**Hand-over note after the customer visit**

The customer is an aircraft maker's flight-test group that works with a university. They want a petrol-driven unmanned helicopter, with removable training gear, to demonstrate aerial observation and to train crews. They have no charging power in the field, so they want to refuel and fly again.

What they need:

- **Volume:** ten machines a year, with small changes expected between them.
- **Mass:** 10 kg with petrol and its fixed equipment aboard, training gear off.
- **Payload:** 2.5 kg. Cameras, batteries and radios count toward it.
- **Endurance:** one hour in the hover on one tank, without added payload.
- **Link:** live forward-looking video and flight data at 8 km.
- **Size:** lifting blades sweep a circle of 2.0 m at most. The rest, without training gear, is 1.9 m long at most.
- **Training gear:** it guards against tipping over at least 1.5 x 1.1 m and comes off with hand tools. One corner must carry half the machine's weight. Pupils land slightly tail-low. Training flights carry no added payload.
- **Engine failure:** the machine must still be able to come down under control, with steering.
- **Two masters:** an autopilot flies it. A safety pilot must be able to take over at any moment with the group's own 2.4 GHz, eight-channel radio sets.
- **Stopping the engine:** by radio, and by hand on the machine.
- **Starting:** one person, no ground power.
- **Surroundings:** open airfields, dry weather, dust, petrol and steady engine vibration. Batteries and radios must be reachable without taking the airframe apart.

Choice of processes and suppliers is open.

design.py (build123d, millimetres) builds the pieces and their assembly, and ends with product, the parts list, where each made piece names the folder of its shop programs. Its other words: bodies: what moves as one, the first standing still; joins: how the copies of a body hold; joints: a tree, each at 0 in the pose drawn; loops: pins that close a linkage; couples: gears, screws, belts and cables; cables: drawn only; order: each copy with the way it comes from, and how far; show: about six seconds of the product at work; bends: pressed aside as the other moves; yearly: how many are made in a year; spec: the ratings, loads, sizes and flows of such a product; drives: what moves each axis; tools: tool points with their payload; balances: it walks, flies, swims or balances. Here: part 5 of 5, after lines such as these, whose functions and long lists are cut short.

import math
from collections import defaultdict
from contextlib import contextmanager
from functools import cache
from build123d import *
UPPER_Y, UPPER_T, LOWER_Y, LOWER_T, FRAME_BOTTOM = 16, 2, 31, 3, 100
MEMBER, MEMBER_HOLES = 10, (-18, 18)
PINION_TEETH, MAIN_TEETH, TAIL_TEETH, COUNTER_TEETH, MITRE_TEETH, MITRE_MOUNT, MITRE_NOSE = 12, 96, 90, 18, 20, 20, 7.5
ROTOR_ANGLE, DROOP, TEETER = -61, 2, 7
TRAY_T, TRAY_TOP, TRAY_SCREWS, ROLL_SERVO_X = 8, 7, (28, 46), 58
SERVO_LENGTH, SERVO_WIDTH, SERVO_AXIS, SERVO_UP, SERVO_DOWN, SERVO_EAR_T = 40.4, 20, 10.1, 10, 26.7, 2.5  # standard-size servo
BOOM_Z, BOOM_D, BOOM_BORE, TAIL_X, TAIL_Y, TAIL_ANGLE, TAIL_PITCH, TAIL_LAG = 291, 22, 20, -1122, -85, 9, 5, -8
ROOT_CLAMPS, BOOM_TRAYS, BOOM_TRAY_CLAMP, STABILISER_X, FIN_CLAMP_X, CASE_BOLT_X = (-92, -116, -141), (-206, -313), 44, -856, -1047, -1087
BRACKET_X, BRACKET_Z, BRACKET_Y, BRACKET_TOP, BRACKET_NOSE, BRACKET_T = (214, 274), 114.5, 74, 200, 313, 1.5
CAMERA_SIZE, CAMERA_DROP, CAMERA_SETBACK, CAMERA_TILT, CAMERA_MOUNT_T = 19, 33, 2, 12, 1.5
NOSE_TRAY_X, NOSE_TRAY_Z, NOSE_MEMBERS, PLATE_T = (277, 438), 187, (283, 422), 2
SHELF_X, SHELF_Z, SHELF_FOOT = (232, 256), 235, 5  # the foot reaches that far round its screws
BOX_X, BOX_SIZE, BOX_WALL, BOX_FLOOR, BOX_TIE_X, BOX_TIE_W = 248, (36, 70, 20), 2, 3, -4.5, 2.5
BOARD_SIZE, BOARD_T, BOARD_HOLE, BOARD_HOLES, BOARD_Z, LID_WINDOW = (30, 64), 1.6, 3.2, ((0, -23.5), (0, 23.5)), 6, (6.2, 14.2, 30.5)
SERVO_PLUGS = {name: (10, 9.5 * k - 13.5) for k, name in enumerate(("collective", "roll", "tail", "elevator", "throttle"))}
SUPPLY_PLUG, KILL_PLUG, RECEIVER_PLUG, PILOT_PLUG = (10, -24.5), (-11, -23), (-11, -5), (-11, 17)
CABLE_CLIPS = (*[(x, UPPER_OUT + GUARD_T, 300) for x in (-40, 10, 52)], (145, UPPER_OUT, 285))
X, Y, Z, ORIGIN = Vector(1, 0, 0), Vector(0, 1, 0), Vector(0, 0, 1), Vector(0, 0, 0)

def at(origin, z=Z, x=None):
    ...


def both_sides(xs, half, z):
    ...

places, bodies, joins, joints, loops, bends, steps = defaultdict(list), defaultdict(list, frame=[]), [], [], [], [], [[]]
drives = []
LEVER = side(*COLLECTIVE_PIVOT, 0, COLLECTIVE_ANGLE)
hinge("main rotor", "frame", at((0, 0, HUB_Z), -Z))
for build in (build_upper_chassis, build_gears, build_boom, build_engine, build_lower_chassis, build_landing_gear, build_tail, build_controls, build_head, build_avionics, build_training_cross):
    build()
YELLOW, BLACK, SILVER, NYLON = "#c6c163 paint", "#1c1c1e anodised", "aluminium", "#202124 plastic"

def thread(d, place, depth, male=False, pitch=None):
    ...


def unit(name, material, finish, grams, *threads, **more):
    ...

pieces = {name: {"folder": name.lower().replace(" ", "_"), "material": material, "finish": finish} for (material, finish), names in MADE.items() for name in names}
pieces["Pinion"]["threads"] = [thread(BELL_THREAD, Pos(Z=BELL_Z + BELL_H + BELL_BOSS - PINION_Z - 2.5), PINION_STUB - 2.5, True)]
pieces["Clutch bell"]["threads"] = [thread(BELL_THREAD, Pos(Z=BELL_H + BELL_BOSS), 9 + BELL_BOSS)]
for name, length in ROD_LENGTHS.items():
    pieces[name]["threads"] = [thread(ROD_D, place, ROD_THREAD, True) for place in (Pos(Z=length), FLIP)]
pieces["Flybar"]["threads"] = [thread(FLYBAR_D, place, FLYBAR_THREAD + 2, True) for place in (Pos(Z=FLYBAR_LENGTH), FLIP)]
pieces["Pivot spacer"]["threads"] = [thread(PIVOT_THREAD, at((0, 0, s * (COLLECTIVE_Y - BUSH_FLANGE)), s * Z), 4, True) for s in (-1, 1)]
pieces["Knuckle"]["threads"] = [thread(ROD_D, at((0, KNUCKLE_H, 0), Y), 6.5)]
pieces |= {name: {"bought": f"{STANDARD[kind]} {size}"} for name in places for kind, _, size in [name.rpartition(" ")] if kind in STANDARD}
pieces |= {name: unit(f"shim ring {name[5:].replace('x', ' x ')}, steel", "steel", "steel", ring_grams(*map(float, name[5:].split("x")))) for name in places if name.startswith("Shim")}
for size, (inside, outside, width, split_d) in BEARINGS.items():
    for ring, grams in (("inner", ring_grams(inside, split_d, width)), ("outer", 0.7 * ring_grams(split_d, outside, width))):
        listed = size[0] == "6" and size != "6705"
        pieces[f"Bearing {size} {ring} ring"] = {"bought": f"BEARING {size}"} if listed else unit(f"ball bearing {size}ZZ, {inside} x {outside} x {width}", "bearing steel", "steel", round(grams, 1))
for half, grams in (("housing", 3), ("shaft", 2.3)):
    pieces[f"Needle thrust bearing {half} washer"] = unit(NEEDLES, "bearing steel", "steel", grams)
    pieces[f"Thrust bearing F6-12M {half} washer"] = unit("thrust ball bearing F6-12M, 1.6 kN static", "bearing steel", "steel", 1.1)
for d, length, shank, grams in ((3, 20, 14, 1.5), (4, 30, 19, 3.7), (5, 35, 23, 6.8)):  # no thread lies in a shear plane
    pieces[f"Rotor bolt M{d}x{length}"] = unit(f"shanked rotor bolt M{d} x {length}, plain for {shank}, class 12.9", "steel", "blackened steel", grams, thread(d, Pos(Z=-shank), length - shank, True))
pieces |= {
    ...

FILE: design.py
    "Pack pad": unit("self-adhesive non-slip foam 36 x 56 x 2", "foam", NYLON, 0.8),
    "Isolator pad": unit("self-adhesive vibration foam 76 x 44 x 6", "foam", NYLON, 4),
    "Satellite aerial": unit("satellite receiver with patch aerial, 5 V", "ABS", "#4a4e57 plastic", 40),
    "Receiver": unit("2.4 GHz radio control receiver, 8 channels", "ABS", NYLON, 20),
    "Modem": unit("900 MHz data modem with whip aerial, 5 V 1 W", "ABS", NYLON, 60),
    "Video aerial": unit("blade aerial for the video link", "ABS", "#34373d plastic", 15),
    "Camera": unit("micro video camera 19 mm, 12 V 2 W", "ABS", "#f4552a plastic", 8, thread(12, Pos(Z=CAMERA_SIZE / 2), 5, pitch=0.5), *[thread(2, p, 3.5) for p in both_sides([0], CAMERA_SIZE / 2, 0)]),
    "Camera lens": unit("board lens 3.6 mm with lock ring, M12 x 0.5", "aluminium", BLACK, 4, thread(12, Pos(), 4, True, 0.5)),
    "Camera mount": unit("tilting fork for a 19 mm micro camera", "PA6-GF30", NYLON, 4),
    "Video transmitter": unit("video transmitter for 10 km, 12 V 4 W", "aluminium", BLACK, 85, *[thread(3, at((0, y, 0), -Z), 8) for y in MEMBER_HOLES]),
    "Altimeter": unit("ultrasonic altimeter with horn, 5 V", "ABS", NYLON, 15),
    "Speed sensor": unit("magnetic speed pickup 5 V", "PA6", NYLON, 3),
    "Ignition switch": unit("ignition kill switch for a magneto, on-off, 250 V 3 A", "brass", "chrome", 4, thread(6, Pos(Z=9), 8.5, True, 0.75)),
    "Switch nut": unit("thin nut of a miniature switch, M6 x 0.75", "brass", "chrome", 0.4, thread(6, Pos(Z=2), 2, pitch=0.75)),
}

# Supply rails
#   6 V, 21 A at the peak (4 A for each stalled servo): servo pack -> servo switch -> switch board J1 -> five servos, the receiver, the gyro, the kill unit, and the board's 3.3 V logic
#   5 V, 1.2 A: avionics pack (11.1 V) -> regulator -> autopilot -> modem, satellite receiver, altimeter and speed sensor
#   11.1 V, 0.6 A: video pack -> video transmitter -> camera
# Motors, sensors and switches
#   collective, roll, elevator, tail and throttle servos: each has its driver inside; three-core leads to J2 to J6
#   autopilot -> J7, nine cores, and receiver -> J8, eight, so that the plugs can't be swapped; the board hands the servos to one or the other, and holds the swashplate's tilt to 15 degrees and the tail servo's travel to 26
#   tail gyro: it lies in the receiver's rudder channel, ahead of J8, so that the safety pilot has a steadied tail; one five-core lead there and back
#   speed sensor, altimeter, satellite receiver and modem: one lead each to the autopilot
#   engine: its magneto feeds the spark plug; the stop lead goes only to the kill unit and the ignition switch, either of which earths it
#   kill unit: J9 lights its opto-coupler while the engine may run
BLACK_LEAD, RED_LEAD, WHITE_LEAD, HOSE = "black rubber", "#c0281e plastic", "white plastic", "#d9a916 plastic"
PLUG_Z, LID_Z = SHELF_Z + BOARD_Z + BOARD_T + 8, SHELF_Z + BOX_SIZE[2] + BOX_WALL
PILOT_FRONT, PILOT_REAR, PILOT_Z = BOOM_TRAYS[0] + 42, BOOM_TRAYS[0] - 42, BOOM_Z + UPPER_Y + PLATE_T + 21


def cable(d, finish, *points, starts_on="frame"):
    """A smooth run through those points; the first two may lie on a body that moves."""
    points = [Vector(p) for p in points]
    legs = [(b - a).normalized() for a, b in zip(points, points[1:])]
    ways = [legs[0], *[(a + b).normalized() for a, b in zip(legs, legs[1:])], legs[-1]]
    return {"d": d, "finish": finish, "through": [[starts_on if k < 2 else "frame", p, way] for k, (p, way) in enumerate(zip(points, ways))]}


def trunk(k):
    """Place k of six in the bundle that runs forward along the left side."""
    out, up = 3.6 * (k % 3), 3.6 * (k // 3)
    clipped = [(x + along, y + 5.4, z - 1.8) for x, y, z in CABLE_CLIPS for along in (-6, 6)]
    return [(x, y + out, z + up) for x, y, z in ((-135, 32, 292), (-85, 31, 296), *clipped, (200, 24, 279))]


def into_box(plug, along=0):
    return [(BOX_X + plug[0], plug[1] + along, z) for z in (LID_Z + 1, PLUG_Z)]


def over_box(k):
    """Place k of five in the bundle that runs forward under the box's tie and arches down to the knot ahead of it."""
    y = 4 * k - 13
    return [(238, y, 271.5), (252, y, 271.5), (271, y - 4, 267 - k / 2), (288 - k, y - 13, 245 - k)]


def servo_tail(name):
    """Down in a loop of spare length at the knot, up past the box's right end, and over its lid into the servo's plug."""
    k = list(SERVO_PLUGS).index(name)
    (x, y), out, low = SERVO_PLUGS[name], -41 - 2.7 * k, 199 - 6 * k
    loop = [(296, out + 5, 223 - k), (299, out, low + 11), (296, out, low + 3), (289, out, low), (282, out, low + 3), (279, out, low + 11), (277 - 2 * k, out, 225 - k), (268 - 4 * k, out, 242 - k)]
    return [*loop, (262 - 2.5 * k, out + 4, 258), (262 - 2.5 * k, -29, 265.5), *[(262 - 2.5 * k, y - 16, 265.5)] * (k > 0), (BOX_X + x, y - 5, 265), *into_box((x, y))]


ROLL_LEAD = [(LEVER * Pos(ROLL_SERVO_X + SERVO_AXIS + x, TRAY_TOP - 23)).position for x in (0, 9)]
cables = [
    cable(2.4, RED_LEAD, (210, 4, 252), (216, 4, 253), (222, 0, 259), (227, -8, 268), *over_box(0), *servo_tail("collective")),
    cable(2.4, WHITE_LEAD, *ROLL_LEAD, (204, -3, 294), (224, -8, 275), *over_box(1), *servo_tail("roll"), starts_on="collective lever"),
    cable(2.4, RED_LEAD, (172, -14, 210), (164, -14, 210), (157, -12, 207.5), (154.5, -8, 202), (159, -5, 196.5), (172, -6, 195), (206, -9, 195), (216, -10, 200), (226, -12, 208), (256, -17, 218), (282, -26, 229), *servo_tail("elevator")),
    cable(2.4, WHITE_LEAD, (172, 14, 210), (164, 14, 210), (157, 12, 207.5), (154.5, 8, 202), (159, 5, 196.5), (172, 5, 195), (206, 3, 195), (216, -1, 200), (226, -5, 207), (256, -13, 215), (282, -27, 225), *servo_tail("throttle")),
    cable(2.4, BLACK_LEAD, (-196, 40, 256), (-203, 40, 257), (-212, 41, 268), (-205, 41, 281), (-185, 40, 287), *trunk(0), (217, 15, 279), (229, -1, 274), *over_box(2), *servo_tail("tail")),
    cable(3.4, WHITE_LEAD, (PILOT_FRONT, 4, PILOT_Z), (-159, 4.5, PILOT_Z), (-150, 10, 329), (-145, 23, 322), (-142, 33, 306), *trunk(1), (222, 25, 274), (234, 19, 267), *into_box(PILOT_PLUG)),
    cable(3.4, BLACK_LEAD, (-281, 4, 332), (-281, 4.5, 337), (-277, 9, 347), (-266, 20, 352), (-250, 32, 346), (-180, 38, 312), *trunk(2), (224, 29, 270), (233, 14, 266), (236, 0, 265), *into_box(RECEIVER_PLUG)),
    cable(2.4, RED_LEAD, (PILOT_FRONT, 10, PILOT_Z), (-161, 11, PILOT_Z), (-155, 18, 329), (-152, 30, 316), *trunk(3), (218, 17, 281), (230, 3, 275), *over_box(3), (297, -30, 224), (306, -44, 229), (322, -46, 233), (336, -39, 236), (337, -31, 236)),
    cable(2, WHITE_LEAD, (PILOT_FRONT, -1, PILOT_Z), (-150, 2, PILOT_Z + 3), (-138, 32, 322), *trunk(4), (219, 20, 281), (231, 7, 275), *over_box(4), (297, -32, 212), (301, -43, 182), (311, -44, 138), (305, -44, 108), (283, -30, 103), (274, -19, 104), (274, -12, 104)),
    cable(2, BLACK_LEAD, (PILOT_FRONT, -6, PILOT_Z), (-146, -2, PILOT_Z + 7), (-128, 36, 326), *trunk(5)[1:6], (32, 40, 300), (48, 60, 278), (54, 52, 257), (54, 41, 254)),
    cable(2.4, WHITE_LEAD, (PILOT_FRONT, -11, PILOT_Z), (-155, -13, PILOT_Z), (-138, -28, 316), (-124, -38, 292), (-108, -41, 287), (-96, -41, 287), (-92, -41, 282), (-92, -41, 278)),
    cable(2, WHITE_LEAD, (PILOT_REAR, -8, PILOT_Z), (-257, -12, PILOT_Z + 1), (-290, -32, 334), (-326, -32, 319), (-331, -19, 315)),
    cable(2, RED_LEAD, (PILOT_REAR, 2, PILOT_Z), (-256, 1, PILOT_Z + 3), (-268, -2, 346), (-280, -5, 341), (-281, -5, 332)),
    *[cable(1.2, BLACK_LEAD, (-283, s * 20, 316), (-283, s * 28, 312), (-285 + 6 * s, s * 31, 270), (-290 + 10 * s, s * 32, 190)) for s in (-1, 1)],  # the receiver's aerials
    *[cable(2.8, finish, (x, 58, 205), (x, 66, 206), (x, 74, 216), (x, 66, 226), (x, 44, 227), (x, 24, 226.5), (x, 9, 226.5)) for finish, x in ((RED_LEAD, 386), (BLACK_LEAD, 392))],
    *[cable(2.8, finish, (375 + k, -9, 226.5), (375 + k, -24, 226.5), (367, -36, 226 + k), (361, -48, 216 + k), (358, -65, 200 + k), (342, -70, 199 + k), (312, -68, 211 + k), (290, -59, 221 + k), (268, -56, 240 + k),
            (259, -46, 258 + k), (258, -34, 263 + k), *into_box(SUPPLY_PLUG, 1.6 * k - 2.5)) for finish, k in ((RED_LEAD, 0), (WHITE_LEAD, 3))],
    cable(2.6, BLACK_LEAD, (-92, 44, 257.5), (-94, 44, 266), (-112, 46, 290), (-170, 46, 322), (-250, 38, 350), (-268, 24, 355), (-279, 12, 347), (-283, 9, 338), (-283, 9, 332)),
    *[cable(2.4, finish, (x, 62, 207), (x, 71, 209), (x, 78, 221), (x, 68, 233), (x, 31, 234)) for finish, x in ((RED_LEAD, 326), (BLACK_LEAD, 332))],
    cable(3, RED_LEAD, (-128, 36, 150), (-126, 46, 149), (-111, 58, 143), (-80, 54, 128), (-30, 43, 116), (130, 43, 113), (215, 42, 108), (268, 48, 108), (284, 51, 116), (287, 42, 126), (287, 25, 126)),
    cable(2.4, RED_LEAD, (287, -14, 156), (287, -15, 162), (290, -26, 170), (300, -39, 166), (308, -41, 136), (303, -42, 109), (290, -20, 94), (288, -4, 86), (296, 0, 83)),
    cable(2, BLACK_LEAD, (287, 33, 138), (287, 44, 138), (287, 57, 124), (278, 58, 107), (225, 48, 105), (130, 48, 112), (-30, 48, 113), (-70, 52, 160), (-135, 54, 222), (-185, 37, 236), (-200, 25, 242)),
    cable(2, RED_LEAD, (134, 26, 128), (134, 25, 140), (134, 22, 180), (141, 5, 209), (170, 0, 214), (214, 0, 214), (252, -12, 222), (268, -30, 227), (262, -41, 238), (246, -41, 250), (239, -36, 261), (237, -28, 264), *into_box(KILL_PLUG)),
    cable(2, RED_LEAD, (96, -20, 176), (102, -20, 172), (108, -15, 150), (110, 2, 137), (115, 21, 135), (116, 26, 128)),  # the magneto's stop lead
    cable(2, BLACK_LEAD, (110, 25, 116), (102, 24, 115), (92, 20, 112), (84, 19, 111)),  # its return to the crankcase
    cable(2, RED_LEAD, (127, 26, 128), (127, 24, 134), (125, 14, 140), (120, 12.5, 148), (119, 17, 150)),  # two cores to the ignition switch
    cable(4, BLACK_LEAD, (87, 2, 192), (85, 14, 194), (74, 29, 197), (48, 36, 199), (16, 26, 202.5), (-12, 14, 204.5), (-45, 8, 205), (-72, 2, 199), (-82, 0, 179.5)),
    cable(5, HOSE, (128, 6, 153.5), (122, 6, 154.5), (110, 7, 166), (106, 9, 188), (112, 12, 218), (110, 27, 233), (102, 45, 228), (84, 58, 190), (40, 66, 162), (16, 66, 160)),  # petrol to the carburettor
    cable(5, HOSE, (128, 0, 145.5), (118, 0, 146), (104, 0, 154), (101.5, 0, 170), (108, 1, 183), (119, 6, 187), (122, 13, 187), (122, 17, 187)),  # from the filler valve
    cable(5, HOSE, (128, -6, 153.5), (122, -6, 154.5), (111, -6, 164), (111, -9, 179), (119, -18, 186.5), (122, -28, 187), (122, -37, 187), (121, -48, 177), (119, -45, 160), (119, -39, 144), (124, -37.5, 122), (132, -37.5, 103)),  # the tank's vent
]

SHOW_AXES = ("main rotor", "throttle", "collective", "elevator", "roll", "tail pitch", "flybar teeter")
SHOW = ((0, -20, 10, 13, 20, 20, -TEETER, 1.5), (0, -55, 40, 0, 0, 0, -TEETER, 1.5), (360, -55, 40, 0, 0, 0, -TEETER, 3))

product = {
    "name": "Unmanned petrol helicopter, 10 kg",
    "yearly": 10,
    "pieces": pieces,
    "bodies": bodies,
    "joins": joins,
    "joints": joints,
    "loops": loops,
    "bends": bends,
    "couples": [
        {"follows": "crankshaft", "drive": "main rotor", "ratio": MAIN_TEETH / PINION_TEETH, "between": ["Pinion-1", "Main gear-1"]},
        {"follows": "countershaft", "drive": "main rotor", "ratio": TAIL_TEETH / COUNTER_TEETH, "between": ["Countershaft-1", "Tail drive gear-1"]},
        {"follows": "drive tube", "drive": "countershaft", "ratio": 1, "between": ["Mitre gear-2", "Mitre gear-1"]},
        {"follows": "tail rotor", "drive": "drive tube", "ratio": 1, "between": ["Mitre gear-4", "Mitre gear-3"]},
    ],
    "drives": [{"joint": "main rotor", "by": ["Engine-1", "Crankshaft-1"], "rated": 11, "peak": 12, "speed": 8400}, *drives],
    "tools": [{"on": "Payload bracket-1", "at": [BRACKET_X[0], 0, BRACKET_Z], "payload_kg": 2.5}],  # cameras, packs and radios count toward it
    "balances": True,
    "cables": cables,
    "order": steps[0],
    "show": [{"move": dict(zip(SHOW_AXES, pose)), "seconds": seconds, "steady": pose[0] > 0} for *pose, seconds in SHOW],
    "spec": {"grams": 11350, "volts": 11.1},
}
